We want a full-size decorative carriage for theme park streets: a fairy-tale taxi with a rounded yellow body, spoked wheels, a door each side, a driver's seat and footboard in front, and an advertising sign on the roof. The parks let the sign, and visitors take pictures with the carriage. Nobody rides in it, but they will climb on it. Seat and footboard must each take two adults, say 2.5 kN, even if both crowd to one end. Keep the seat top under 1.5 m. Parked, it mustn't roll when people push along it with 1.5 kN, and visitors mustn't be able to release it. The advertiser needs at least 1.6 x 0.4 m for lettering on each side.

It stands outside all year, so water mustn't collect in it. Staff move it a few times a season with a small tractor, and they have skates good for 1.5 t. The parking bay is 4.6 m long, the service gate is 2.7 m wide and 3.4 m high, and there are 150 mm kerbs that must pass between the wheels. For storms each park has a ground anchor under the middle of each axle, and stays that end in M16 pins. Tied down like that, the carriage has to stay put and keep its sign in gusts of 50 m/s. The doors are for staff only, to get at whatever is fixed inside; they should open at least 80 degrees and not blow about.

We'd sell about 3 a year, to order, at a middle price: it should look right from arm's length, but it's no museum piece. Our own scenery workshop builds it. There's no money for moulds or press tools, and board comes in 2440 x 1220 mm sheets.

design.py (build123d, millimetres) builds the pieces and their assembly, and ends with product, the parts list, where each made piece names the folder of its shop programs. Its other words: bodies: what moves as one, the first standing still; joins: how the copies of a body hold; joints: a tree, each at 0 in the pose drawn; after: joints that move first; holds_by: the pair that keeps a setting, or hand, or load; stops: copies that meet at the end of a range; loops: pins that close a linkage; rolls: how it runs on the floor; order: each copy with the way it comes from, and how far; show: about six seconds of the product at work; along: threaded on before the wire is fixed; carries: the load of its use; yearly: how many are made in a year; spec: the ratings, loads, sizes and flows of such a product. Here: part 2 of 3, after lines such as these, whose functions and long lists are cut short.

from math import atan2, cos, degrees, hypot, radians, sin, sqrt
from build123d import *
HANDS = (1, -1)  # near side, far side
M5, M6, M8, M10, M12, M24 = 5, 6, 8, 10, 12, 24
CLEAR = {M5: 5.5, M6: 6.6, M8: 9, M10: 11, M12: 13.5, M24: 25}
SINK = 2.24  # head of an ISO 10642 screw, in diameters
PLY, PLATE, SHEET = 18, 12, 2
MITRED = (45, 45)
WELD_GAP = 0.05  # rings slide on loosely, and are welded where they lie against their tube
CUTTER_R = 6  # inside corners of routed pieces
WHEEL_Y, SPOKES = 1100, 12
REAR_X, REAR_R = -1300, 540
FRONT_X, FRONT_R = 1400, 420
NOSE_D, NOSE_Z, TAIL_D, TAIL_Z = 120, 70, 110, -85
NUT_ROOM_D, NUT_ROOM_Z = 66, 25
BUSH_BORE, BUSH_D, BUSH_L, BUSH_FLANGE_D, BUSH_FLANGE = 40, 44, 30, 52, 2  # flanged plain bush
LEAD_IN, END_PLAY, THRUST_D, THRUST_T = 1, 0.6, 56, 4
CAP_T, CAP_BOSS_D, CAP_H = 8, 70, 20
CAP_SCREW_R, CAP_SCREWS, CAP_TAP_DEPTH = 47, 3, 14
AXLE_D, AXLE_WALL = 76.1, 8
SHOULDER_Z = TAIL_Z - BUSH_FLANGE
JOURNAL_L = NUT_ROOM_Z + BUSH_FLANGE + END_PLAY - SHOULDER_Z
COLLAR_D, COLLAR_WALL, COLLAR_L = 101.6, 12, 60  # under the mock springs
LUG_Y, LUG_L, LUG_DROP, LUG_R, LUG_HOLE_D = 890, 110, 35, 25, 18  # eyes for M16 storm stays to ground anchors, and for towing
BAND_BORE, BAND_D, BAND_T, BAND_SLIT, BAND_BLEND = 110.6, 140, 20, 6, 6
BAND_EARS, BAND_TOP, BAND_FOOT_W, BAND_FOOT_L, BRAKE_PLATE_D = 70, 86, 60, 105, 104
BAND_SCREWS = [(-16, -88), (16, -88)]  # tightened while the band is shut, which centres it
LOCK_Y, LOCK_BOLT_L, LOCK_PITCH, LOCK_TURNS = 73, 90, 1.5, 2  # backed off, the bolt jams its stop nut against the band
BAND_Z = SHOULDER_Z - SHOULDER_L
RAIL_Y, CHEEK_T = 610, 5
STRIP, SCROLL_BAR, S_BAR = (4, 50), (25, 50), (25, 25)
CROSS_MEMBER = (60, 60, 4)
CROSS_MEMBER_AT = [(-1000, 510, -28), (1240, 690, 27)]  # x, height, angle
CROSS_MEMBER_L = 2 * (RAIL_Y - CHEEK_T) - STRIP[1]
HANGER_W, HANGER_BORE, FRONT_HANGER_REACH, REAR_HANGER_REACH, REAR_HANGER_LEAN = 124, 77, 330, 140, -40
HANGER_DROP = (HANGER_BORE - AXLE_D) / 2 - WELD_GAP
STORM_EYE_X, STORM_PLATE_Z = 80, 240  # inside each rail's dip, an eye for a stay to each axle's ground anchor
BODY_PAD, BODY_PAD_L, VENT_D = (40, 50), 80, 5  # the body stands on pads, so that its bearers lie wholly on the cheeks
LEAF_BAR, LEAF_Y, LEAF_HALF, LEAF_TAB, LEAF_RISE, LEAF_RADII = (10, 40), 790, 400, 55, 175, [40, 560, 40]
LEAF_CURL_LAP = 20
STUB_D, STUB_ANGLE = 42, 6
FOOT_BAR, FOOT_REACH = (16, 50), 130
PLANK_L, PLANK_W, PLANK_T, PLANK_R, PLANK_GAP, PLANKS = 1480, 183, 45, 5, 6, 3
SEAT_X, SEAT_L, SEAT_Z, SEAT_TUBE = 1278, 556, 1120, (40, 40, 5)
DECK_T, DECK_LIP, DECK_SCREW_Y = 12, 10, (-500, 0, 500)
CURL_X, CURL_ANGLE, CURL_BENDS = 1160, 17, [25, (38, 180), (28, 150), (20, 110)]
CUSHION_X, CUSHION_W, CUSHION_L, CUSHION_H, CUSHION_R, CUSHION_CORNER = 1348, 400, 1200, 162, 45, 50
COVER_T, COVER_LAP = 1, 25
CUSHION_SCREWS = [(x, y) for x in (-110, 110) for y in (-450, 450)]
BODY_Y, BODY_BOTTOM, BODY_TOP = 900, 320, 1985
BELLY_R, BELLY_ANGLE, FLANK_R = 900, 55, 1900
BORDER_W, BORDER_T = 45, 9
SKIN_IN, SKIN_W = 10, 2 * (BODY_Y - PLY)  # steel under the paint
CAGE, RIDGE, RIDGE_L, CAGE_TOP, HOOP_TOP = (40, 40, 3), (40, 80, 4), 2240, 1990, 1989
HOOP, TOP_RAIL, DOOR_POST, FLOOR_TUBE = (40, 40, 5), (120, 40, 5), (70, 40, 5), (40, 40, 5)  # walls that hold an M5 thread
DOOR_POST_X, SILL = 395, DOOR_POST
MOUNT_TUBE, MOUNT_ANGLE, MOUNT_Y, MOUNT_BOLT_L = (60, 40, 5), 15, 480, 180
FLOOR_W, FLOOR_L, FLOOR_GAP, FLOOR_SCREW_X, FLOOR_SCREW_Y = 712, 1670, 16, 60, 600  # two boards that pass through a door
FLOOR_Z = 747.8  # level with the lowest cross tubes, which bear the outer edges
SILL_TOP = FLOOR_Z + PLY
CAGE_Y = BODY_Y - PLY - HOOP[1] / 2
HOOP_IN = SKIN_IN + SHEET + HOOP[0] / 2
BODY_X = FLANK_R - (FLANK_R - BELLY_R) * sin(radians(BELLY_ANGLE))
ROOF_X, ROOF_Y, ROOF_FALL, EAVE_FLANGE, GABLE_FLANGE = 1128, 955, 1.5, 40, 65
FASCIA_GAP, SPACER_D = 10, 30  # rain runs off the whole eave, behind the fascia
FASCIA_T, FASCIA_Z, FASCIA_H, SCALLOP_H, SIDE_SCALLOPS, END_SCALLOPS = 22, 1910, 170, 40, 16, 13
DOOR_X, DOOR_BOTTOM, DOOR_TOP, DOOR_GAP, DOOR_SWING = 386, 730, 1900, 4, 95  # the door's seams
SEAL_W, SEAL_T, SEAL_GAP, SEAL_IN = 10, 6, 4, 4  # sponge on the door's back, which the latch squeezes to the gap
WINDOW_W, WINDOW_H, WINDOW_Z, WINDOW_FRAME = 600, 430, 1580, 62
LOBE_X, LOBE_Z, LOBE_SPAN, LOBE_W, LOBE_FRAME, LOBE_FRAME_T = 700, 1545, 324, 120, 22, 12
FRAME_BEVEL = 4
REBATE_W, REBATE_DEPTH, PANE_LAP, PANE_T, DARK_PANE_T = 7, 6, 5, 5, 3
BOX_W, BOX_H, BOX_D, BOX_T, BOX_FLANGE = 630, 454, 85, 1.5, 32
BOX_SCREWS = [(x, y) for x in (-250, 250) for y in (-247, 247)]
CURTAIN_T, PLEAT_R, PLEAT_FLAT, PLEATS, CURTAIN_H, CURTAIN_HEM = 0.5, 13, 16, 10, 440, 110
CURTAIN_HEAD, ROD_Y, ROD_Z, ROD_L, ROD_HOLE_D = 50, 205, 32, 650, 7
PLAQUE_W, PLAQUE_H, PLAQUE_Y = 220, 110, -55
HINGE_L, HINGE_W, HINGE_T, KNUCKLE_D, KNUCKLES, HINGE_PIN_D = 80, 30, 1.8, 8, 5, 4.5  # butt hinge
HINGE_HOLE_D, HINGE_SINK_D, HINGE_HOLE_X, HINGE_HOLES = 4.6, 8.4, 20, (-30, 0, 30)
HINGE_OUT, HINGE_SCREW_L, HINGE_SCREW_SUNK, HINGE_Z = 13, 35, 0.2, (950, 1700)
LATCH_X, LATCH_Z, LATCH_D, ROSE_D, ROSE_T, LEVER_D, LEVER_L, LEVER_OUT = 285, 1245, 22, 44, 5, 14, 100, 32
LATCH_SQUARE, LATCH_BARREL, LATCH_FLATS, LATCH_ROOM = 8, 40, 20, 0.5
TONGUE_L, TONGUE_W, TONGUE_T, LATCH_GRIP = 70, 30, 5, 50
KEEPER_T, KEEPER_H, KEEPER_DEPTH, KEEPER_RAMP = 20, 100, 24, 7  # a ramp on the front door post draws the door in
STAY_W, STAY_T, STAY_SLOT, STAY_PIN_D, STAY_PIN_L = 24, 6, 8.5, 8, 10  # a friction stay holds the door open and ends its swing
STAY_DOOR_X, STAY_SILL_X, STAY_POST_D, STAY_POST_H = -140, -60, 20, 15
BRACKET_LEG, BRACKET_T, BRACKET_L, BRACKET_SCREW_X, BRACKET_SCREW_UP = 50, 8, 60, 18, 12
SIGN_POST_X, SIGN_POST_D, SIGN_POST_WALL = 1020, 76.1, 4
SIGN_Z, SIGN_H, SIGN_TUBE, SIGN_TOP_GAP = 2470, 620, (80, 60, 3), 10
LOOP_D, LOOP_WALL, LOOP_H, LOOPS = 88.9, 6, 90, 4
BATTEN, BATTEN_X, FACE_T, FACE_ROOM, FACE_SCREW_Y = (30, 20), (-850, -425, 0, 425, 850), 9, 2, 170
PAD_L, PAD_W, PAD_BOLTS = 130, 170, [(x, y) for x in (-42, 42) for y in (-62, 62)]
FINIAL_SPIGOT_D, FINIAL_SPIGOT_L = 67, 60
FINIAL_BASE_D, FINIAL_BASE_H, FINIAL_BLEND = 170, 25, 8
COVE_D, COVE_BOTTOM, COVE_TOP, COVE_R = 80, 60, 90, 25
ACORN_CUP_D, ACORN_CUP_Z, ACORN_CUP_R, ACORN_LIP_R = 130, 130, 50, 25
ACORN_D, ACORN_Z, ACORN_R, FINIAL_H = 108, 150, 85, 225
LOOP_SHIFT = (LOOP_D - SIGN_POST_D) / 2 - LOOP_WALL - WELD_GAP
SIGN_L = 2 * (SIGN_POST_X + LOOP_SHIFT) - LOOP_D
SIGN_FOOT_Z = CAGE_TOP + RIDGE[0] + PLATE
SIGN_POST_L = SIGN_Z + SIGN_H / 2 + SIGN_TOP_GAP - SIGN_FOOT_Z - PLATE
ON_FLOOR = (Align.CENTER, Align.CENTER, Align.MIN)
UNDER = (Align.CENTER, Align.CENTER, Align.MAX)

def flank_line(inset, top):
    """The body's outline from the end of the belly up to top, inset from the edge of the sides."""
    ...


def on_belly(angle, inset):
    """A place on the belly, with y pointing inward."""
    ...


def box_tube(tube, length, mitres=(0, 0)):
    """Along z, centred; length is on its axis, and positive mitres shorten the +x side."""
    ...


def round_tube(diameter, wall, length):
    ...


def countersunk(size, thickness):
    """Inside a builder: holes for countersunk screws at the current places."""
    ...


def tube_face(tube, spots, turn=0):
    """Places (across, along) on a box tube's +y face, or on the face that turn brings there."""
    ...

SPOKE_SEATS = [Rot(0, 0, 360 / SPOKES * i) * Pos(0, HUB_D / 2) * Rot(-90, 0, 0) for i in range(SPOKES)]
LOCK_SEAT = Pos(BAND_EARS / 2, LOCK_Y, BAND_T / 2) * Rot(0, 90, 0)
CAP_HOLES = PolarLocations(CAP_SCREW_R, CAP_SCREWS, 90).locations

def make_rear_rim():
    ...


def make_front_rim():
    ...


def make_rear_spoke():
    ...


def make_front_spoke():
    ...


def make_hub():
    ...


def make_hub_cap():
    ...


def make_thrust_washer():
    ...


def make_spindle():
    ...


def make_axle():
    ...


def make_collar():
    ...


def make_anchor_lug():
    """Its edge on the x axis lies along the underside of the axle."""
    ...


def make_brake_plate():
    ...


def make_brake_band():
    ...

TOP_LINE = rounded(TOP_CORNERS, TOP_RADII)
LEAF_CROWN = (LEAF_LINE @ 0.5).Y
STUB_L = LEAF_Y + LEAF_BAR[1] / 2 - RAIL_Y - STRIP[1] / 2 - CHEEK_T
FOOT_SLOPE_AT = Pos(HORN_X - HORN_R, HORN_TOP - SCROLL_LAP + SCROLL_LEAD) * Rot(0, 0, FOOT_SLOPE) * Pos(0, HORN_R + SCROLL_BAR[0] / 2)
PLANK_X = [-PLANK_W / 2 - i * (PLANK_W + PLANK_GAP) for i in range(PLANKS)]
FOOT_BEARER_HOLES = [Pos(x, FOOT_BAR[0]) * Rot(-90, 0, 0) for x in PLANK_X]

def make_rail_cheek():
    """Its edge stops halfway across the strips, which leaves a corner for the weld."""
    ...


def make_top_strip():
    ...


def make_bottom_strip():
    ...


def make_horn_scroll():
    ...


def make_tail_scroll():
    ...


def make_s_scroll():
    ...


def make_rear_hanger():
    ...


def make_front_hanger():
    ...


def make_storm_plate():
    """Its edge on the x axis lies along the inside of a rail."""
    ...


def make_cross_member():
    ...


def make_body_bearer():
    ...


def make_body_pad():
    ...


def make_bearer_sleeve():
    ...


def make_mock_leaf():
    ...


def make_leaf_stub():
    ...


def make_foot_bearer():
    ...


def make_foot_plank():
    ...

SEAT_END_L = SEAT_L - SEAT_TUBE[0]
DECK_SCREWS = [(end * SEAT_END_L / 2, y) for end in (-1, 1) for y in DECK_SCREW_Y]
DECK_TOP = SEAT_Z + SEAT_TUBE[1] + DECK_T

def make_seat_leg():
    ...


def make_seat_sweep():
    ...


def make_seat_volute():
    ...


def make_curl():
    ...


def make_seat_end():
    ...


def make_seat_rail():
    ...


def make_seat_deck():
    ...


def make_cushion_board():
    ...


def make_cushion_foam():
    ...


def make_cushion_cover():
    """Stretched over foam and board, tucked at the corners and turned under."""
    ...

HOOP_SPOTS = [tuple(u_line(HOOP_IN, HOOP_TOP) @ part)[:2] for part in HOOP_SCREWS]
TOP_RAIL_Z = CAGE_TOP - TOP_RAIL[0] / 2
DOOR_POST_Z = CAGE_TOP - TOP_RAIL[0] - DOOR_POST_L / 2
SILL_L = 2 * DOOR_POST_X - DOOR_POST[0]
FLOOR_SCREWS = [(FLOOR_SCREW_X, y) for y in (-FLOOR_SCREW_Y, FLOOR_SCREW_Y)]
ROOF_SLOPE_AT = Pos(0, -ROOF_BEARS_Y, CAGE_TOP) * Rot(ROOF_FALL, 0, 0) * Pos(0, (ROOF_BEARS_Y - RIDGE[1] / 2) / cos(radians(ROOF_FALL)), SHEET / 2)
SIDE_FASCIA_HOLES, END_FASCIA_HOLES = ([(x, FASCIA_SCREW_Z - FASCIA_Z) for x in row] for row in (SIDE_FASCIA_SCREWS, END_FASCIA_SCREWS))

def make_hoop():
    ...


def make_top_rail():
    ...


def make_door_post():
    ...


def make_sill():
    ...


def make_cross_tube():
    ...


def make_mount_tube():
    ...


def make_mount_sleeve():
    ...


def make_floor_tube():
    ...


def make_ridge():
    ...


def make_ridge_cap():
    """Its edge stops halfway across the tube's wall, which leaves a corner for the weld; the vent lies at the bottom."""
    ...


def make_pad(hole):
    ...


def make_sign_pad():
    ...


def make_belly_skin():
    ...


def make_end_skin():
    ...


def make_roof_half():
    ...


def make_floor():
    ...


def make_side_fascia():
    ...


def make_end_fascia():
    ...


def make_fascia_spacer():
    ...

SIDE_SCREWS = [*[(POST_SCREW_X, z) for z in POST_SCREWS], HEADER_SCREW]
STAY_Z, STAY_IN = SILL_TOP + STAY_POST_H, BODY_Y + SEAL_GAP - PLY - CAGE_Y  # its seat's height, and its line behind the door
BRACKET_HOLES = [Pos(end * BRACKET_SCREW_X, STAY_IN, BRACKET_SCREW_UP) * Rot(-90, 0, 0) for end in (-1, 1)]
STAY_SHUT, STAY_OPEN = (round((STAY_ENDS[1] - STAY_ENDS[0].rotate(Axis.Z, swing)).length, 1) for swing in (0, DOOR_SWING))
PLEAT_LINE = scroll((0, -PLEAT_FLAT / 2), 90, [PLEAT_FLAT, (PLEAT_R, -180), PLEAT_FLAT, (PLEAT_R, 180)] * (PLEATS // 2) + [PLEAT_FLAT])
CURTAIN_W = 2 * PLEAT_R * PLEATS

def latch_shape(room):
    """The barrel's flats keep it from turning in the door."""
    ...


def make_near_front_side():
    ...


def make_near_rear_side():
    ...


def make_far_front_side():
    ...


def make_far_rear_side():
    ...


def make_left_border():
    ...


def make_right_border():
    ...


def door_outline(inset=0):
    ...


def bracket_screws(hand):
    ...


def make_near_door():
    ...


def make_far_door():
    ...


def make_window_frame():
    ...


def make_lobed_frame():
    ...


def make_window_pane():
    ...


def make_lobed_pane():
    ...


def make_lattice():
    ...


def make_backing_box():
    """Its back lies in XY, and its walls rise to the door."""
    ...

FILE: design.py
def make_curtain():
    hem = Plane((CURTAIN_HEM, 0, -CURTAIN_H / 2), z_dir=(CURTAIN_HEAD - CURTAIN_H, 0, CURTAIN_W - CURTAIN_HEM))
    cloth = Shell.extrude(Pos(0, 0, -CURTAIN_H / 2) * PLEAT_LINE, (0, 0, CURTAIN_H))
    with BuildPart() as curtain:
        thicken([pleat.split(hem) for pleat in cloth.faces()], CURTAIN_T / 2, both=True)
        with Locations(Pos(0, 0, ROD_Y) * Rot(0, 90, 0)):
            Hole(ROD_HOLE_D / 2)
    return curtain.part


def make_plaque():
    with BuildPart() as plaque:
        with BuildSketch():
            RectangleRounded(PLAQUE_W, PLAQUE_H, 2 * CUTTER_R)
        extrude(amount=-DECK_T)
        chamfer(plaque.edges().group_by(Axis.Z)[-1], FRAME_BEVEL)
    return plaque.part


def make_tongue():
    with BuildPart() as tongue:
        with BuildSketch():
            SlotCenterPoint(((TONGUE_L - TONGUE_W / 2) / 2, 0), (0, 0), TONGUE_W)
            Rectangle(LATCH_SQUARE + LATCH_ROOM, LATCH_SQUARE + LATCH_ROOM, mode=Mode.SUBTRACT)
        extrude(amount=TONGUE_T)
    return tongue.part


def make_keeper():
    """Its land lies on the x axis, with a ramp at each end, so that it fits either side."""
    half = [(TONGUE_W / 2, 0), (KEEPER_H / 2, KEEPER_RAMP), (KEEPER_H / 2, KEEPER_DEPTH)]
    with BuildPart() as keeper:
        with BuildSketch():
            Polygon(*half, *[(-x, y) for x, y in half[::-1]], align=None)
        extrude(amount=KEEPER_T)
    return keeper.part


def make_stay():
    """It turns on the door at its hole; at the door's full swing the far end of its slot meets the screw on the sill."""
    reach = STAY_OPEN - (STAY_SLOT - STAY_PIN_D) / 2
    with BuildPart() as stay:
        with BuildSketch():
            SlotCenterPoint((reach / 2, 0), (0, 0), STAY_W)
            Circle(STAY_SLOT / 2, mode=Mode.SUBTRACT)
            SlotCenterPoint(((STAY_SHUT - STAY_PIN_D + reach) / 2, 0), (reach, 0), STAY_SLOT, mode=Mode.SUBTRACT)
        extrude(amount=STAY_T)
    return stay.part


def make_stay_bracket():
    """An angle with its back on the door, toward +y; the stay turns about z."""
    with BuildPart() as bracket:
        with Locations((0, STAY_IN, -BRACKET_T)):
            Box(BRACKET_L, BRACKET_LEG, BRACKET_T, align=(Align.CENTER, Align.MAX, Align.MIN))
            Box(BRACKET_L, BRACKET_T, BRACKET_LEG, align=(Align.CENTER, Align.MAX, Align.MIN))
        with Locations(Location(), *BRACKET_HOLES):
            Hole(M6 / 2, BRACKET_T)
    return bracket.part


def make_stay_post():
    with BuildPart() as post:
        Cylinder(STAY_POST_D / 2, STAY_POST_H)
        Hole(M6 / 2)
    return post.part


# ---------------------------------------------------------------- sign

SIGN_RAIL_L, SIGN_STILE_L = SIGN_L - SIGN_TUBE[0], SIGN_H - SIGN_TUBE[0]
SIGN_OPENING = (SIGN_L - 2 * SIGN_TUBE[0], SIGN_H - 2 * SIGN_TUBE[0])
BATTEN_HOLES = tube_face(BATTEN, [(0, -FACE_SCREW_Y), (0, FACE_SCREW_Y)])
FACE_SCREWS = [(x, y) for x in BATTEN_X for y in (-FACE_SCREW_Y, FACE_SCREW_Y)]


def make_sign_foot():
    return make_pad(CLEAR[M12])


def make_sign_post():
    return round_tube(SIGN_POST_D, SIGN_POST_WALL, SIGN_POST_L)


def make_sign_loop():
    return round_tube(LOOP_D, LOOP_WALL, LOOP_H)


def make_sign_rail():
    return box_tube(SIGN_TUBE, SIGN_RAIL_L, MITRED)


def make_sign_stile():
    return box_tube(SIGN_TUBE, SIGN_STILE_L, MITRED)


def make_sign_batten():
    with BuildPart() as batten:
        Box(*BATTEN, SIGN_OPENING[1])
        with Locations(*BATTEN_HOLES):
            Hole(M6 / 2)
    return batten.part


def make_sign_face():
    with BuildPart() as face:
        with BuildSketch():
            RectangleRounded(SIGN_OPENING[0] - 2 * FACE_ROOM, SIGN_OPENING[1] - 2 * FACE_ROOM, CUTTER_R)
        extrude(amount=-FACE_T)
        with Locations(*FACE_SCREWS):
            countersunk(M6, FACE_T)
    return face.part


def finial_line():
    """From the tip to the rim of the base: acorn, cup, cove."""
    with BuildLine() as line:
        acorn = RadiusArc((0, FINIAL_H), (ACORN_D / 2, ACORN_Z), ACORN_R)
        lip = RadiusArc(acorn @ 1, (ACORN_CUP_D / 2, ACORN_CUP_Z), ACORN_LIP_R)
        cup = RadiusArc(lip @ 1, (COVE_D / 2, COVE_TOP), ACORN_CUP_R)
        cove = RadiusArc(cup @ 1, (COVE_D / 2, COVE_BOTTOM), -COVE_R)
        Polyline(cove @ 1, (FINIAL_BASE_D / 2, FINIAL_BASE_H), (FINIAL_BASE_D / 2, 0))
        fillet(line.vertices().sort_by(Axis.Y)[1:-1], FINIAL_BLEND)
    return line.wire()


def make_finial():
    """Turned oak under the paint"""
    with BuildPart() as finial:
        with BuildSketch(Plane.XZ):
            with BuildLine():
                add(finial_line())
                Polyline((FINIAL_BASE_D / 2, 0), (0, 0), (0, FINIAL_H))
            make_face()
        revolve(axis=Axis.Z)
        Cylinder(FINIAL_SPIGOT_D / 2, FINIAL_SPIGOT_L, align=UNDER)
    return finial.part


# ---------------------------------------------------------------- bought pieces

FLATS, LOCK_NUT_H = {M5: 8, M6: 10, M8: 13, M10: 16, M12: 18, M24: 36}, {M5: 6.2, M6: 7, M10: 11.4, M12: 14.4, M24: 28.7}
WASHER_T = 2.5
WASHER, SPRING_WASHER, NYLON_WASHER, WAVE_WASHER = (13, 24, WASHER_T), (12.2, 21.1, WASHER_T), (8.4, 16, 1.6), (8.4, 16, 0.5)  # bore, across, thick
STAY_HEAD, STAY_NECK, STAY_THREAD_L = (13, 5.5), 2.6, 11  # ISO 7379


def make_flat_head(size, length, head=SINK):
    with BuildPart() as screw:
        Cylinder(size / 2, length, align=UNDER)
        Cone(size / 2, head * size / 2, (head - 1) * size / 2, align=UNDER)
        with BuildSketch():
            RegularPolygon(size / 3, 6, major_radius=False)
        extrude(amount=-0.4 * size, mode=Mode.SUBTRACT)
    return screw.part


def make_pan_head(size, length):
    with BuildPart() as screw:
        Cylinder(0.95 * size, 0.75 * size, align=ON_FLOOR)
        fillet(screw.edges().sort_by(Axis.Z)[-1], 0.4 * size)
        Cylinder(size / 2, length, align=UNDER)
    return screw.part


def make_hex_bolt(size, length):
    with BuildPart() as bolt:
        with BuildSketch():
            RegularPolygon(FLATS[size] / 2, 6, major_radius=False)
        extrude(amount=0.625 * size)
        Cylinder(size / 2, length, align=UNDER)
    return bolt.part


def make_nut(size, flats, height):
    with BuildPart() as nut:
        with BuildSketch():
            RegularPolygon(flats / 2, 6, major_radius=False)
            Circle(size / 2, mode=Mode.SUBTRACT)
        extrude(amount=height)
    return nut.part

def make_lock_nut(size):
    flats, height = FLATS[size], LOCK_NUT_H[size]
    with BuildPart() as nut:
        add(make_nut(size, flats, 0.75 * height))
        Cylinder(0.45 * flats, height, align=ON_FLOOR)
        Hole(size / 2)
    return nut.part


def make_washer(bore, diameter, thickness):
    with BuildPart() as washer:
        Cylinder(diameter / 2, thickness, align=ON_FLOOR)
        Hole(bore / 2)
    return washer.part


def make_stay_screw():
    with BuildPart() as screw:
        Cylinder(M6 / 2, STAY_THREAD_L, align=UNDER)
        Cylinder(STAY_PIN_D / 2, STAY_PIN_L, align=ON_FLOOR)
        with Locations((0, 0, STAY_PIN_L)):
            Cylinder(STAY_HEAD[0] / 2, STAY_HEAD[1], align=ON_FLOOR)
        with BuildSketch(Plane.XY.offset(STAY_PIN_L + STAY_HEAD[1])):
            RegularPolygon(M6 / 3, 6, major_radius=False)
        extrude(amount=-M6 / 2, mode=Mode.SUBTRACT)
    return screw.part


def make_door_seal():
    """As thick as it is sold."""
    with BuildPart() as seal:
        with BuildSketch():
            add(door_outline(SEAL_IN))
            add(door_outline(SEAL_IN + SEAL_W), mode=Mode.SUBTRACT)
        extrude(amount=SEAL_T, dir=(0, 0, -1))
    return seal.part


def make_curtain_rod():
    with BuildPart() as rod:
        Cylinder(M6 / 2, ROD_L, align=UNDER)
    return rod.part


def make_bush():
    with BuildPart() as bush:
        Cylinder(BUSH_D / 2, BUSH_L - BUSH_FLANGE, align=UNDER)
        Cylinder(BUSH_FLANGE_D / 2, BUSH_FLANGE, align=ON_FLOOR)
        Hole(BUSH_BORE / 2)
    return bush.part


def make_hinge_leaf(knuckles):
    """The pin lies along y; the leaf reaches to -z, with its back toward -x."""
    pitch = HINGE_L / KNUCKLES
    with BuildPart() as leaf:
        with Locations((-KNUCKLE_D / 2, 0, -HINGE_W)):
            Box(HINGE_T, HINGE_L, HINGE_W - KNUCKLE_D / 2 - 0.2, align=(Align.MIN, Align.CENTER, Align.MIN))
        with Locations(*[Pos(0, (k + 0.5) * pitch - HINGE_L / 2) * Rot(90, 0, 0) for k in knuckles]):
            Cylinder(KNUCKLE_D / 2, pitch - 0.2)
            with Locations((-KNUCKLE_D / 2, 0)):
                Box(HINGE_T, KNUCKLE_D, pitch - 0.2, align=(Align.MIN, Align.MAX, Align.CENTER))
            Hole(HINGE_PIN_D / 2 + 0.05, pitch)
        with Locations(*[Pos(HINGE_T - KNUCKLE_D / 2, y, -HINGE_HOLE_X) * Rot(0, 90, 0) for y in HINGE_HOLES]):
            CounterSinkHole(HINGE_HOLE_D / 2, HINGE_SINK_D / 2, HINGE_T, counter_sink_angle=90)
    return leaf.part


def make_hinge_pin():
    with BuildPart() as pin:
        Cylinder(KNUCKLE_D / 2, 2.4, align=ON_FLOOR)
        Cylinder(HINGE_PIN_D / 2, HINGE_L, align=UNDER)
    return pin.part


def make_latch_housing():
    with BuildPart() as housing:
        Cylinder(ROSE_D / 2, ROSE_T, align=ON_FLOOR)
        chamfer(housing.edges().sort_by(Axis.Z)[-1], ROSE_T / 2)
        extrude(latch_shape(0).face(), amount=LATCH_BARREL, dir=(0, 0, -1))
        Hole(LEVER_D / 2 + 0.05)
    return housing.part


def make_latch_lever():
    with BuildPart() as lever:
        with Locations((0, 0, ROSE_T)):
            Cylinder(LEVER_D, LEVER_OUT + LEVER_D - ROSE_T, align=ON_FLOOR)
            Cylinder(LEVER_D / 2, ROSE_T + LATCH_GRIP, align=UNDER)
        fillet(lever.edges().sort_by(Axis.Z)[-1], LEVER_D / 2)
        with Locations(Pos(0, 0, LEVER_OUT) * Rot(90, 0, 0)):
            Cone(LEVER_D / 2, 0.8 * LEVER_D, LEVER_L, align=ON_FLOOR)
        fillet(lever.edges().sort_by(Axis.Y)[0], LEVER_D / 2)
        with Locations((0, 0, -LATCH_GRIP)):
            Box(LATCH_SQUARE, LATCH_SQUARE, TONGUE_T - 0.2, align=UNDER)
            Hole(M6 / 2, 3 * TONGUE_T)
    return lever.part


# ---------------------------------------------------------------- places

def beside(hand, y, x=0, z=0):
    """A place y from the middle on the near (1) or far (-1) side, with y up and z outward."""
    return Rot(0, 0, 90 - 90 * hand) * Location(Plane.XZ.offset(y)) * Pos(hand * x, z)


def copies(piece, *levels):
    """A copy at each combination of places; each level lies within the one before."""
    places = [Location()]
    for level in levels:
        places = [outer * inner for outer in places for inner in (level if isinstance(level, list) else [level])]
    return [place * piece for place in places]


def spots(points):
    return [Pos(*point) for point in points]


FLIP, ABOUT, ALONG_X = Rot(0, 180, 0), Rot(0, 0, 180), Rot(0, 90, 0)
BOTH_WAYS = [Location(), ABOUT]
middle = beside(1, 0)
rails = [beside(1, hand * RAIL_Y) for hand in HANDS]
axles = [beside(1, 0, REAR_X, REAR_R), beside(1, 0, FRONT_X, FRONT_R)]
hangers = [Pos(0, -HANGER_DROP, hand * (CROSS_MEMBER_L - PLATE) / 2 - PLATE / 2) for hand in HANDS]

rear_wheels = [beside(hand, WHEEL_Y, REAR_X, REAR_R) for hand in HANDS]
front_wheels = [beside(hand, WHEEL_Y, FRONT_X, FRONT_R) for hand in HANDS]
wheels = rear_wheels + front_wheels
brakes = [wheel * Pos(0, 0, BAND_Z) for wheel in wheels]
COLLAR_DROP = (COLLAR_D - AXLE_D) / 2 - COLLAR_WALL - WELD_GAP
leaves = [axle * Pos(0, (COLLAR_D + LEAF_BAR[0]) / 2 + LEAF_CROWN - COLLAR_DROP, hand * LEAF_Y) for axle in axles for hand in HANDS]
stub = Pos(0, LEAF_CROWN - LEAF_RADII[1]) * Rot(0, 0, STUB_ANGLE) * Pos(0, LEAF_RADII[1] - (LEAF_BAR[0] + STUB_D) / 2)
slope = FOOT_SLOPE_AT * Pos(FOOT_REACH, 0)
arch = TOP_LINE.edges().filter_by(GeomType.CIRCLE).sort_by(Axis.X)[3]
curl_on_arch = Pos(arch.arc_center) * Rot(0, 0, CURL_ANGLE) * Pos(-CURL_BENDS[0], arch.radius + STRIP[0] / 2)
seat = Pos(SEAT_X, 0, SEAT_Z + SEAT_TUBE[1] / 2)
cushion = Pos(CUSHION_X, 0, DECK_TOP)
cages = [beside(hand, CAGE_Y) for hand in HANDS]
mounts = [middle * on_belly(end * MOUNT_ANGLE, SKIN_IN) for end in (-1, 1)]
TUBE_IN = HOOP_IN + 0.25  # the corners of a flat tube clear the curved skin
bolt_lines = [mount * Pos(0, 0, y) * Rot(90, 0, 0) for mount in mounts for y in (-MOUNT_Y, MOUNT_Y)]
bearer_tops = [line * Pos(0, 0, BODY_PAD[1]) for line in bolt_lines]
mount_top = Pos(0, 0, SKIN_IN - TUBE_IN - MOUNT_TUBE[1] / 2) * FLIP
flank = flank_line(TUBE_IN, CAGE_TOP).edges().filter_by(GeomType.CIRCLE)[0]
cross_tubes = [Pos(flank @ part) * Rot(0, 0, BELLY_ANGLE + part * (90 - BELLY_ANGLE)) for part in (0, 0.5)]
cross_tubes += [Pos(x, CAGE_TOP - CAGE[1] / 2) for x in (BODY_X - HOOP_IN, DOOR_POST_X)]
floors = [way * Pos(0, 0, SILL_TOP) for way in BOTH_WAYS]
side_fascias = [beside(hand, ROOF_Y + FASCIA_GAP + FASCIA_T, 0, FASCIA_Z) for hand in HANDS]
end_fascias = [Rot(0, 0, 90) * beside(hand, ROOF_X + FASCIA_GAP + FASCIA_T, 0, FASCIA_Z) for hand in HANDS]
fascia_screws = [board * hole for boards, row in ((side_fascias, SIDE_FASCIA_HOLES), (end_fascias, END_FASCIA_HOLES))
                 for board in boards for hole in spots(row)]
sides = [beside(hand, BODY_Y) for hand in HANDS]
lobes = [side * Pos(end * LOBE_X, LOBE_Z) for side in sides for end in (-1, 1)]
doors = [side * Pos(0, 0, SEAL_GAP) for side in sides]
windows = [door * Pos(0, WINDOW_Z) for door in doors]
box_back = Pos(0, 0, BOX_T / 2 - PLY - BOX_D)
rod = box_back * Pos(0, ROD_Y, BOX_D - ROD_Z)
mirrored = [side * Rot(0, 0, 90 - 90 * hand) for side, hand in zip(sides, HANDS)]  # x forward on both sides
hinges = [side * Pos(-DOOR_X - KNUCKLE_D / 2, hand * z, HINGE_OUT) for side, hand in zip(mirrored, HANDS) for z in HINGE_Z]
leaf_screws = [Pos(HINGE_T - KNUCKLE_D / 2 - HINGE_SCREW_SUNK, y, -HINGE_HOLE_X) * ALONG_X for y in HINGE_HOLES]
latches = [beside(hand, BODY_Y + SEAL_GAP, LATCH_X, LATCH_Z) for hand in HANDS]
catches = [side * Pos(0, hand * LATCH_Z, SEAL_GAP - LATCH_GRIP) for side, hand in zip(mirrored, HANDS)]
stay_seats = [Pos(x, -hand * CAGE_Y, STAY_Z) for hand in HANDS for x in (STAY_DOOR_X, STAY_SILL_X)]
posts = [way * Pos(-SIGN_POST_X, 0, SIGN_FOOT_Z) for way in BOTH_WAYS]
sign = beside(1, 0, 0, SIGN_Z)
faces = [beside(hand, BATTEN[1] / 2 + FACE_T, 0, SIGN_Z) for hand in HANDS]
loops = [Pos(-LOOP_SHIFT, 0, SIGN_Z - SIGN_FOOT_Z + (i / (LOOPS - 1) - 0.5) * (SIGN_H - LOOP_H)) for i in range(LOOPS)]

if __name__ == "__main__":
    assembly = Compound(children=[
        *copies(make_rail_cheek(), rails, [Pos(0, 0, STRIP[1] / 2), Pos(0, 0, -STRIP[1] / 2 - CHEEK_T)]),  # Rail cheek
        *copies(make_top_strip(), rails),  # Top strip
        *copies(make_bottom_strip(), rails),  # Bottom strip
        *copies(make_horn_scroll(), rails),  # Horn scroll
        *copies(make_tail_scroll(), rails),  # Tail scroll
        *copies(make_s_scroll(), rails),  # S scroll
        *copies(make_rear_hanger(), axles[0], hangers, Rot(0, 0, REAR_HANGER_LEAN)),  # Rear hanger
        *copies(make_front_hanger(), axles[1], hangers),  # Front hanger
        *copies(make_storm_plate(), [beside(hand, RAIL_Y - STRIP[1] / 2 - CHEEK_T, 0, STORM_PLATE_Z) * Rot(90, 0, 0) for hand in HANDS]),  # Storm plate
        *copies(make_cross_member(), middle, [Pos(x, z) * Rot(0, 0, angle) for x, z, angle in CROSS_MEMBER_AT]),  # Cross member
        *copies(make_body_bearer(), mounts, Pos(0, -BODY_PAD[1] - CROSS_MEMBER[1] / 2)),  # Body bearer
        *copies(make_bearer_sleeve(), bearer_tops, Pos(0, 0, CROSS_MEMBER[1] / 2)),  # Bearer sleeve
        *copies(make_body_pad(), bolt_lines),  # Body pad
        *copies(make_axle(), axles),  # Axle
        *copies(make_collar(), axles, [Pos(0, -COLLAR_DROP, hand * LEAF_Y) for hand in HANDS]),  # Collar
        *copies(make_anchor_lug(), axles, [Pos(PLATE / 2, -AXLE_D / 2, hand * LUG_Y) * Rot(0, -90, 0) for hand in HANDS]),  # Anchor lug
        *copies(make_brake_plate(), brakes, Pos(0, 0, -PLATE)),  # Brake plate
        *copies(make_spindle(), wheels, Pos(0, 0, SHOULDER_Z)),  # Spindle
        *copies(make_mock_leaf(), leaves, BOTH_WAYS),  # Mock leaf
        *copies(make_leaf_stub(), [leaf * Pos(0, 0, hand * (LEAF_BAR[1] - STUB_L) / 2) for leaf, hand in zip(leaves, 2 * HANDS)], stub),  # Leaf stub
        *copies(make_curl(), leaves[:2] + [leaf * FLIP for leaf in leaves[2:]], Pos(LEAF_CURL_LAP - LEAF_HALF, -LEAF_BAR[0]) * ABOUT),  # Leaf curl
        *copies(make_foot_bearer(), rails, slope),  # Foot bearer
        *copies(make_foot_plank(), middle * slope, [Pos(x, FOOT_BAR[0]) * Rot(-90, 0, 0) for x in PLANK_X]),  # Foot plank
        *copies(make_flat_head(M8, 55), rails, slope, FOOT_BEARER_HOLES, Pos(0, 0, PLANK_T)),  # Plank screw

        *copies(make_hub(), wheels),  # Hub
        *copies(make_rear_spoke(), rear_wheels, SPOKE_SEATS),  # Rear spoke
        *copies(make_front_spoke(), front_wheels, SPOKE_SEATS),  # Front spoke
        *copies(make_rear_rim(), rear_wheels),  # Rear rim
        *copies(make_front_rim(), front_wheels),  # Front rim
        *copies(make_bush(), wheels, [Pos(0, 0, NUT_ROOM_Z), Pos(0, 0, TAIL_Z) * FLIP]),  # Bush
        *copies(make_thrust_washer(), wheels, Pos(0, 0, SHOULDER_Z + JOURNAL_L)),  # Thrust washer
        *copies(make_lock_nut(M24), wheels, Pos(0, 0, SHOULDER_Z + JOURNAL_L + THRUST_T)),  # Axle nut
        *copies(make_hub_cap(), wheels, Pos(0, 0, NOSE_Z)),  # Hub cap
        *copies(make_flat_head(M6, 16), wheels, Pos(0, 0, NOSE_Z + CAP_T), CAP_HOLES),  # Cap screw
        *copies(make_brake_band(), brakes),  # Brake band
        *copies(make_hex_bolt(M8, 35), brakes, spots(BAND_SCREWS), Pos(0, 0, BAND_T)),  # Band screw
        *copies(make_hex_bolt(M10, LOCK_BOLT_L), brakes, LOCK_SEAT),  # Lock bolt
        *copies(make_lock_nut(M10), brakes, LOCK_SEAT * Pos(0, 0, -BAND_EARS - LOCK_TURNS * LOCK_PITCH) * FLIP),  # Stop nut

        *copies(make_seat_leg(), rails),  # Seat leg
        *copies(make_seat_sweep(), rails),  # Seat sweep
        *copies(make_seat_volute(), rails),  # Seat volute
        *copies(make_curl(), rails, [Pos(CURL_X, SEAT_Z) * ABOUT, curl_on_arch]),  # Seat curl
        *copies(make_seat_end(), seat, BOTH_WAYS, Pos(0, -RAIL_Y) * Rot(0, 0, 90) * Rot(90, 0, 0)),  # Seat end
        *copies(make_seat_rail(), seat, BOTH_WAYS, Pos(-SEAT_END_L / 2, 0) * Rot(90, 0, 0)),  # Seat rail
        *copies(make_seat_deck(), Pos(SEAT_X, 0, DECK_TOP)),  # Seat deck
        *copies(make_flat_head(M5, 20), Pos(SEAT_X, 0, DECK_TOP), spots(DECK_SCREWS)),  # Deck screw
        *copies(make_cushion_board(), cushion * Pos(0, 0, COVER_T + PLY)),  # Cushion board
        *copies(make_cushion_foam(), cushion * Pos(0, 0, COVER_T + PLY)),  # Cushion foam
        *copies(make_cushion_cover(), cushion),  # Cushion cover
        *copies(make_pan_head(4.8, 25), cushion, spots(CUSHION_SCREWS), Pos(0, 0, -DECK_T) * FLIP),  # Cushion screw

        *copies(make_hoop(), cages),  # Hoop
        *copies(make_top_rail(), cages, Pos(0, TOP_RAIL_Z) * Rot(0, 0, -90) * Rot(90, 0, 0)),  # Top rail
        *copies(make_door_post(), cages, [Location(), FLIP], Pos(DOOR_POST_X, DOOR_POST_Z) * Rot(-90, 0, 0)),  # Door post
        *copies(make_sill(), cages, Pos(0, SILL_TOP - SILL[0] / 2) * Rot(0, 0, -90) * Rot(90, 0, 0)),  # Sill
        *copies(make_stay_post(), stay_seats[1::2], Pos(0, 0, -STAY_POST_H / 2)),  # Stay post
        *copies(make_keeper(), catches, Pos(SILL_L / 2 - KEEPER_T, 0) * Rot(90, 90, 0)),  # Keeper
        *copies(make_cross_tube(), BOTH_WAYS, middle, cross_tubes),  # Cross tube
        *copies(make_mount_tube(), mounts, Pos(0, TUBE_IN - SKIN_IN)),  # Mount tube
        *copies(make_mount_sleeve(), bolt_lines, Pos(0, 0, SKIN_IN - TUBE_IN)),  # Mount sleeve

        *copies(make_floor_tube(), BOTH_WAYS, middle * Pos(FLOOR_SCREW_X, FLOOR_Z - FLOOR_TUBE[1] / 2)),  # Floor tube
        *copies(make_ridge(), Pos(0, 0, CAGE_TOP + RIDGE[0] / 2) * ALONG_X),  # Ridge
        *copies(make_ridge_cap(), BOTH_WAYS, Pos(RIDGE_L / 2, 0, CAGE_TOP + RIDGE[0] / 2) * ALONG_X),  # Ridge cap
        *copies(make_sign_pad(), posts, Pos(0, 0, -PLATE)),  # Sign pad
        *copies(make_belly_skin(), middle),  # Belly skin
        *copies(make_end_skin(), BOTH_WAYS, middle),  # End skin
        *copies(make_roof_half(), BOTH_WAYS, ROOF_SLOPE_AT),  # Roof half
        *copies(make_hex_bolt(M12, MOUNT_BOLT_L), bearer_tops, Pos(0, 0, CROSS_MEMBER[1] + WASHER_T)),  # Mount bolt
        *copies(make_washer(*WASHER), bolt_lines, [Pos(0, 0, BODY_PAD[1] + CROSS_MEMBER[1]), mount_top]),  # Mount washer
        *copies(make_lock_nut(M12), bolt_lines, mount_top * Pos(0, 0, WASHER_T)),  # Mount nut
        *copies(make_floor(), floors),  # Floor
        *copies(make_flat_head(M5, 25), floors, spots(FLOOR_SCREWS)),  # Floor screw
        *copies(make_side_fascia(), side_fascias),  # Side fascia
        *copies(make_end_fascia(), end_fascias),  # End fascia
        *copies(make_fascia_spacer(), fascia_screws, Pos(0, 0, -FASCIA_T - FASCIA_GAP)),  # Fascia spacer
        *copies(make_flat_head(M5, 45), fascia_screws),  # Fascia screw
        *copies(make_lock_nut(M5), fascia_screws, Pos(0, 0, -FASCIA_T - FASCIA_GAP - SHEET) * FLIP),  # Fascia nut

        sides[0] * make_near_front_side(),  # Near front side-1
        sides[0] * make_near_rear_side(),  # Near rear side-1
        sides[1] * make_far_front_side(),  # Far front side-1
        sides[1] * make_far_rear_side(),  # Far rear side-1
        *copies(make_flat_head(M5, 25), sides, [Pos(end * x, y) for end in (-1, 1) for x, y in SIDE_SCREWS]),  # Side screw
        *copies(make_left_border(), sides, Pos(0, 0, BORDER_T)),  # Left border
        *copies(make_right_border(), sides, Pos(0, 0, BORDER_T)),  # Right border
        *copies(make_flat_head(M5, 35), sides, [Pos(end * x, y, BORDER_T) for end in (-1, 1) for x, y in HOOP_SPOTS]),  # Border screw
        *copies(make_lobed_pane(), lobes, Pos(0, 0, -REBATE_DEPTH)),  # Lobed pane
        *copies(make_lattice(), lobes, Pos(0, 0, DARK_PANE_T - REBATE_DEPTH)),  # Lattice
        *copies(make_lobed_frame(), lobes, Pos(0, 0, LOBE_FRAME_T)),  # Lobed frame
        doors[0] * make_near_door(),  # Near door-1
        doors[1] * make_far_door(),  # Far door-1
        *copies(make_door_seal(), doors, Pos(0, 0, -PLY)),  # Door seal
        *copies(make_window_pane(), windows, Pos(0, 0, -REBATE_DEPTH)),  # Window pane
        *copies(make_window_frame(), windows, Pos(0, 0, PLY)),  # Window frame
        *copies(make_backing_box(), windows, box_back),  # Backing box
        *copies(make_pan_head(4.2, 32), windows, spots(BOX_SCREWS), Pos(0, 0, -PLY - BOX_T) * FLIP),  # Box screw

        *copies(make_plaque(), windows, box_back * Pos(0, PLAQUE_Y, BOX_T / 2 + DECK_T)),  # Plaque
        *copies(make_curtain(), windows, rod, [Location(), FLIP], Pos((BOX_T + CURTAIN_T - BOX_W) / 2, -ROD_Y) * Rot(-90, 0, 0)),  # Curtain
        *copies(make_curtain_rod(), windows, rod * Pos(ROD_L / 2, 0) * ALONG_X),  # Curtain rod
        *copies(make_lock_nut(M6), windows, rod, [Location(), FLIP], Pos((BOX_W + BOX_T) / 2, 0) * ALONG_X),  # Rod nut
        *copies(make_hinge_leaf(range(0, KNUCKLES, 2)), hinges),  # Fixed leaf
        *copies(make_hinge_leaf(range(1, KNUCKLES, 2)), hinges, ABOUT),  # Moving leaf
        *copies(make_hinge_pin(), [Pos(hinge.position) for hinge in hinges], Pos(0, 0, HINGE_L / 2 - 0.1)),  # Hinge pin
        *copies(make_flat_head(4, HINGE_SCREW_L, head=2), hinges, leaf_screws),  # Jamb screw
        *copies(make_flat_head(4, HINGE_SCREW_L, head=2), hinges, ABOUT, leaf_screws),  # Door screw
        *copies(make_latch_housing(), latches),  # Latch housing
        *copies(make_latch_lever(), latches),  # Latch lever
        *copies(make_nut(LATCH_D, 26, 2.5), latches, Pos(0, 0, -PLY) * FLIP),  # Latch nut
        *copies(make_tongue(), catches, Pos(LATCH_X, 0, -TONGUE_T)),  # Tongue
        *copies(make_pan_head(M6, 16), latches, Pos(0, 0, -LATCH_GRIP - TONGUE_T) * FLIP),  # Tongue screw
        *copies(make_stay_bracket(), [seat * way for seat, way in zip(stay_seats[::2], BOTH_WAYS[::-1])]),  # Stay bracket
        *copies(make_flat_head(M6, 25), [door * hole for door, hand in zip(doors, HANDS) for hole in spots(bracket_screws(hand))]),  # Bracket screw
        *copies(make_stay(), stay_seats[::2], Pos(0, 0, NYLON_WASHER[2])),  # Stay
        *copies(make_washer(*NYLON_WASHER), stay_seats, [Location(), Pos(0, 0, NYLON_WASHER[2] + STAY_T)]),  # Friction washer
        *copies(make_washer(*WAVE_WASHER), stay_seats, Pos(0, 0, 2 * NYLON_WASHER[2] + STAY_T)),  # Wave washer
        *copies(make_stay_screw(), stay_seats),  # Stay screw

        *copies(make_sign_foot(), posts),  # Sign foot
        *copies(make_sign_post(), posts, Pos(0, 0, PLATE + SIGN_POST_L / 2)),  # Sign post
        *copies(make_sign_loop(), posts, loops),  # Sign loop
        *copies(make_sign_rail(), sign, BOTH_WAYS, Pos(0, SIGN_STILE_L / 2) * Rot(0, 0, -90) * Rot(90, 0, 0)),  # Sign rail
        *copies(make_sign_stile(), sign, BOTH_WAYS, Pos(-SIGN_RAIL_L / 2, 0) * Rot(90, 0, 0)),  # Sign stile
        *copies(make_sign_batten(), sign, [Pos(x, 0) * Rot(90, 0, 0) for x in BATTEN_X]),  # Sign batten
        *copies(make_sign_face(), faces),  # Sign face
        *copies(make_flat_head(M6, 16), faces, spots(FACE_SCREWS)),  # Face screw
        *copies(make_washer(*WASHER), posts, spots(PAD_BOLTS), Pos(0, 0, PLATE)),  # Sign washer
        *copies(make_washer(*SPRING_WASHER), posts, spots(PAD_BOLTS), Pos(0, 0, PLATE + WASHER_T)),  # Spring washer
        *copies(make_hex_bolt(M12, 30), posts, spots(PAD_BOLTS), Pos(0, 0, PLATE + 2 * WASHER_T)),  # Sign bolt
        *copies(make_finial(), posts, Pos(0, 0, PLATE + SIGN_POST_L)),  # Finial
    ])


# ---------------------------------------------------------------- product

YELLOW, CREAM, BROWN, GREY, RED, BLACK = (f"#{rgb} paint" for rgb in ("d9cc6a", "e3dcae", "8f5c2e", "8e949c", "c42f3a", "1c1a22"))
STEEL, STAINLESS = "mild steel S235", "stainless steel 304"
PLYWOOD = "plywood"  # marine grade


def folder(name):
    return name.lower().replace(" ", "_")


def made(material, finish, *names, **more):
    return {name: {"folder": folder(name), "material": material, "finish": finish, **more} for name in names}


def bought(size, *names, **more):
    return {name: {"bought": size, **more} for name in names}


def screws(size, *names, finish="stainless steel"):
    return bought(size, *names, material=STAINLESS, finish=finish)


def thread(size, pitch, start, end, male=False):
    return [{"male": male, "d": size, "pitch": pitch, "from": [0, 0, start], "to": [0, 0, end]}]


HINGE_NAME = "stainless door hinge, 80 long, 60 open, pin locked by a grub screw that the shut door hides, 20 kg a pair"
LATCH_NAME = "key-locking quarter-turn L handle, M22x1 housing with 20 mm flats, 8 mm square, with its own stops and detent"
PIECES = {
    **made(STEEL, BROWN, "Rail cheek", "Top strip", "Bottom strip", "Horn scroll", "Tail scroll", "S scroll", "Rear hanger",
           "Front hanger", "Cross member", "Body bearer", "Bearer sleeve", "Axle", "Collar", "Leaf stub", "Foot bearer",
           "Body pad", "Storm plate", "Anchor lug", "Brake plate", "Hub", "Rear spoke", "Front spoke", "Rear rim", "Front rim"),
    **made(STEEL, "#4a4038 paint", "Mock leaf"),
    **made(STEEL, "#4a4038 paint", "Leaf curl", folder="curl"),
    **made(STEEL, GREY, "Seat curl", folder="curl"),
    **made(STEEL, GREY, "Seat leg", "Seat sweep", "Seat volute", "Seat end", "Seat rail", "Sign foot", "Sign post"),
    **made(STEEL, YELLOW, "Hoop", "Top rail", "Door post", "Sill", "Cross tube", "Mount tube", "Floor tube", "Ridge",
           "Ridge cap", "Keeper", "Stay post", "Stay bracket", "Mount sleeve", "Sign pad", "Belly skin", "End skin", "Roof half"),
    **made(STEEL, RED, "Sign loop", "Sign rail", "Sign stile", "Sign batten"),
    **made(STEEL, BLACK, "Lattice"),
    **made(STAINLESS, "stainless steel", "Spindle", "Thrust washer", "Tongue", "Stay"),
    **made(STAINLESS, BROWN, "Brake band"),
    **made("acetal (POM)", "black plastic", "Fascia spacer"),
    **made("aluminium 6061-T6", BROWN, "Hub cap"),
    **made("aluminium 5052-H32", BLACK, "Backing box"),
    **made(PLYWOOD, YELLOW, "Near front side", "Near rear side", "Far front side", "Far rear side", "Near door", "Far door"),
    **made(PLYWOOD, CREAM, "Left border", "Right border", "Side fascia", "End fascia", "Sign face"),
    **made(PLYWOOD, GREY, "Window frame", "Lobed frame", "Seat deck", "Floor", "Cushion board"),
    **made(PLYWOOD, BROWN, "Plaque"),
    **made("oak", CREAM, "Foot plank"),
    **made("oak", GREY, "Finial"),
    **made("acrylic", "clear", "Window pane"),
    **made("acrylic", "#221e2c plastic", "Lobed pane"),
    **made("fabric", "#94424c fabric", "Curtain"),
    **made("fabric", "#3d2c2c fabric", "Cushion cover"),  # coated, for outdoors
    **made("foam", "grey foam", "Cushion foam"),  # closed-cell
    # Screws in tapped holes go in with threadlocker, all but the lock bolts and the doors' storm screws; it is no piece here
    **screws("ISO10642 M8x55", "Plank screw", finish=CREAM),
    **screws("ISO10642 M6x16", "Cap screw", finish=BROWN),
    **screws("ISO10642 M6x16", "Face screw", finish=CREAM),
    **screws("ISO10642 M5x20", "Deck screw", finish=GREY),
    **screws("ISO10642 M5x25", "Floor screw", "Side screw", finish=YELLOW),
    **screws("ISO10642 M6x25", "Bracket screw", finish=YELLOW),
    **screws("ISO10642 M5x35", "Border screw", finish=CREAM),
    **screws("ISO10642 M5x45", "Fascia screw", finish=CREAM),
    **screws("ISO7045 M6x16", "Tongue screw"),
    **screws("TAPPING 4.8x25", "Cushion screw"),
    **screws("TAPPING 4.2x32", "Box screw"),
    **screws(f"WOOD 4x{HINGE_SCREW_L}", "Jamb screw", "Door screw"),
    **bought(f"ISO4017 M10x{LOCK_BOLT_L}", "Lock bolt"),  # the hexagon bolts are zinc-plated, class 8.8
    **bought("ISO4017 M8x35", "Band screw"),
    **bought("ISO4017 M12x30", "Sign bolt"),
    **bought(f"ISO4017 M12x{MOUNT_BOLT_L}", "Mount bolt"),
    **bought("ISO7089 M12", "Mount washer", "Sign washer"),
    **bought("spring lock washer M12, DIN 127 B, 12.2 x 21.1 x 2.5", "Spring washer", material="spring steel", finish="zinc steel", grams=4),
    **bought("shoulder screw 8 x 10, M6, ISO 7379, A2", "Stay screw", material=STAINLESS, finish="stainless steel", grams=11,
             threads=thread(M6, 1, -STAY_NECK, -STAY_THREAD_L, True)),
    **bought("NYLON M8", "Friction washer"),
    **bought("DIN137 M8", "Wave washer"),
    **bought("self-adhesive strip of soft EPDM sponge, 10 x 6, 3.9 m", "Door seal", material="foam", finish="black foam", grams=25),
    **bought("ISO7040 M24", "Axle nut"),
    **bought("ISO7040 M12", "Mount nut"),
    **bought("ISO7040 M10", "Stop nut"),
    **bought("ISO7040 M6", "Rod nut"),
    **bought("ISO7040 M5", "Fascia nut"),
    **bought(f"ROD M6x{ROD_L}", "Curtain rod", finish=BLACK),
    **bought("flanged plain bush 40 x 44 x 30, flange 52, plastic", "Bush", material="filled pa6 with solid lubricant",
             finish="dark grey plastic", grams=13),
    **bought(HINGE_NAME, "Fixed leaf", "Moving leaf", material=STAINLESS, finish=YELLOW, grams=40),
    **bought(HINGE_NAME, "Hinge pin", material=STAINLESS, finish=YELLOW, grams=11),
    **bought(LATCH_NAME, "Latch housing", material="brass", finish="brass", grams=150, threads=thread(LATCH_D, 1, 0, -LATCH_BARREL, True)),
    **bought(LATCH_NAME, "Latch lever", material="brass", finish="brass", grams=400,
             threads=thread(M6, 1, 0.2 - LATCH_GRIP - TONGUE_T, 3 * TONGUE_T - LATCH_GRIP)),
    **bought("hex lock nut M22x1, 26 across flats, 2.5 high", "Latch nut", material="brass", finish="nickel", grams=5,
             threads=thread(LATCH_D, 1, 0, 2.5)),
}
UP, DOWN, NEAR, FAR = (0, 0, 1), (0, 0, -1), (0, -1, 0), (0, 1, 0)
SIDE_NAMES = [("Near rear side-1", "Near front side-1"), ("Far front side-1", "Far rear side-1")]  # left and right, from outside
BORDERS = ("Left border", "Right border")
DOORS, WHEEL_NAMES = ("Near door-1", "Far door-1"), ("near rear", "far rear", "near front", "far front")


def some(name, count, lot=0):
    """The names of one lot of count copies."""
    return [f"{name}-{lot * count + i + 1}" for i in range(count)]


def one(lot, *names):
    return [f"{name}-{lot + 1}" for name in names]


def join(kind, these, those):
    return [[this, that, kind] for this in these for that in those]


def put(names, way, travel=100):
    return {"put": names, "from": way.z_axis.direction if isinstance(way, Location) else way, "travel": travel}


def in_turn(names, way, travel=100):
    return [put([name], way, travel) for name in names]


def group(name, steps, way, travel):
    return [{"group": name, "steps": steps}, put(["@" + name], way, travel)]


def rail_joins(i):
    top, bottom, horn, tail = one(i, "Top strip", "Bottom strip", "Horn scroll", "Tail scroll")
    cheeks, (hanging, lying) = some("Rail cheek", 2, i), some("Seat curl", 2, i)
    brackets = one(i, "Seat leg", "Seat sweep", "Seat volute")
    return [*join("weld", [top, bottom], [*cheeks, horn, tail]), *join("weld", one(i, "S scroll"), [top, tail]),
            *join("weld", cheeks, [horn, tail]), *join("weld", one(i, "Foot bearer"), [top, horn]),
            *join("weld", [cheeks[1 - i]], some("Cross member", 2) + some("Body bearer", 2) + one(i, "Rear hanger", "Front hanger", "Storm plate")),
            *join("weld", one(i, "Body bearer"), some("Bearer sleeve", 2, i) + some("Body pad", 2, i)),
            *join("weld", ["Axle-1"], one(i, "Rear hanger")), *join("weld", ["Axle-2"], one(i, "Front hanger")),
            *join("weld", [top], [*brackets, lying]), *join("weld", one(i, "Seat end"), [*brackets, hanging, *some("Seat rail", 2)])]


def axle_joins(i):
    """At wheel i."""
    upper, lower = some("Mock leaf", 2, i)
    return [*join("weld", one(i // 2, "Axle"), one(i, "Collar", "Anchor lug", "Brake plate", "Spindle")),
            *join("weld", [lower], [upper, *one(i, "Collar", "Leaf curl")]),
            *join("weld", one(i, "Leaf stub"), [upper, *one(3 * (i % 2), "Rail cheek")])]


def rail_steps(i):
    near, far = some("Rail cheek", 2, i)
    return [*in_turn([far, *one(i, "Top strip", "Bottom strip", "Horn scroll", "Tail scroll"), near, *one(i, "S scroll")], NEAR),
            put(one(i, "Rear hanger", "Front hanger", "Storm plate"), sides[i] * FLIP)]


def axle_steps(i):
    return in_turn([*one(i, "Collar"), *some("Mock leaf", 2, i)[::-1],
                    *one(i, "Leaf stub", "Leaf curl", "Anchor lug", "Brake plate", "Spindle")], wheels[i], 500)


def trim_steps(i):
    """What is welded to a rail from outside."""
    return [*axle_steps(i), *axle_steps(i + 2),
            *in_turn([*one(i, "Foot bearer", "Seat leg", "Seat sweep", "Seat volute"), some("Seat curl", 2, i)[1]], sides[i], 500)]


def wheel_parts(i):
    end = "Rear" if i < 2 else "Front"
    return f"Hub-{i + 1}", some(f"{end} spoke", SPOKES, i % 2), f"{end} rim-{i % 2 + 1}", some("Bush", 2, i)


def wheel_joins(i):
    hub, spokes, rim, bushes = wheel_parts(i)
    return join("weld", [hub, rim], spokes) + join("press", [hub], bushes)


def wheel_body(i):
    hub, spokes, rim, bushes = wheel_parts(i)
    return [hub, *spokes, rim, *bushes, *one(i, "Hub cap"), *some("Cap screw", CAP_SCREWS, i)]


def wheel_steps(i):
    (hub, spokes, rim, bushes), wheel = wheel_parts(i), wheels[i]
    steps = [put([hub], wheel), *[put([spoke], wheel * seat, 30) for spoke, seat in zip(spokes, SPOKE_SEATS)],
             put([rim], wheel), put(bushes[:1], wheel), put(bushes[1:], wheel * FLIP)]
    return [put(one(i, "Brake band"), wheel, 200), put(some("Band screw", 2, i), wheel),
            put(one(i, "Lock bolt"), wheel * LOCK_SEAT), put(one(i, "Stop nut"), wheel * LOCK_SEAT * FLIP, 30),
            *group(WHEEL_NAMES[i] + " wheel", steps, wheel, 200), *in_turn(one(i, "Thrust washer", "Axle nut", "Hub cap"), wheel),
            put(some("Cap screw", CAP_SCREWS, i), wheel)]


def cage_joins(i):
    hoop, rail, sill = one(i, "Hoop", "Top rail", "Sill")
    tubes = some("Cross tube", 4, i)
    return [*join("weld", some("Door post", 2, i), [hoop, rail, sill]), *join("weld", [rail], [hoop, *one(i, "Roof half")]),
            *join("weld", some("Hoop", 2), [*tubes[:3], *one(i, "Mount tube", "End skin")]), *join("weld", some("Top rail", 2), tubes[3:]),
            *join("weld", [sill], some("Floor tube", 2) + one(i, "Stay post")), *join("weld", ["Belly skin-1"], [hoop, *one(i, "End skin")]),
            *join("weld", one(3 * i, "Door post"), one(i, "Keeper")), *join("weld", one(i, "Mount tube"), some("Mount sleeve", 2, i)),
            *join("weld", ["Ridge-1"], [*tubes[2:], *one(i, "Ridge cap", "Sign pad", "Roof half")])]


def cage_side_steps(i):
    return in_turn([*one(i, "Hoop", "Top rail"), *some("Door post", 2, i), *one(i, "Sill", "Stay post", "Keeper")], sides[i])

def side_joins(i):
    joins = [[*SIDE_NAMES[i], "glue"]]
    for k, (side, border) in enumerate(zip(SIDE_NAMES[i], BORDERS), 2 * i):
        post, end_skin = some("Door post", 2, i)[1 - k % 2], some("End skin", 2)[1 - (k + i) % 2]
        joins += join("glue", [side], [*one(i, border, "Hoop", "Top rail", "Sill"), post, end_skin, "Belly skin-1", *one(k, "Lobed pane", "Lobed frame")])
        joins += join("glue", one(k, "Lattice"), one(k, "Lobed pane"))
    return joins + [*join("glue", [DOORS[i]], one(i, "Window pane", "Window frame", "Door seal")),
                    *join("glue", [*one(i, "Plaque"), *some("Curtain", 2, i)], one(i, "Backing box"))]


def door_body(i):
    return [DOORS[i], *one(i, "Window pane", "Window frame", "Backing box", "Plaque", "Curtain rod", "Latch housing", "Latch nut", "Door seal"),
            *some("Curtain", 2, i), *some("Rod nut", 2, i), *some("Box screw", 4, i), *some("Moving leaf", 2, i), *some("Door screw", 6, i),
            *one(i, "Stay bracket"), *some("Bracket screw", 2, i), *one(2 * i, "Stay screw", "Wave washer"), *some("Friction washer", 2, 2 * i)]
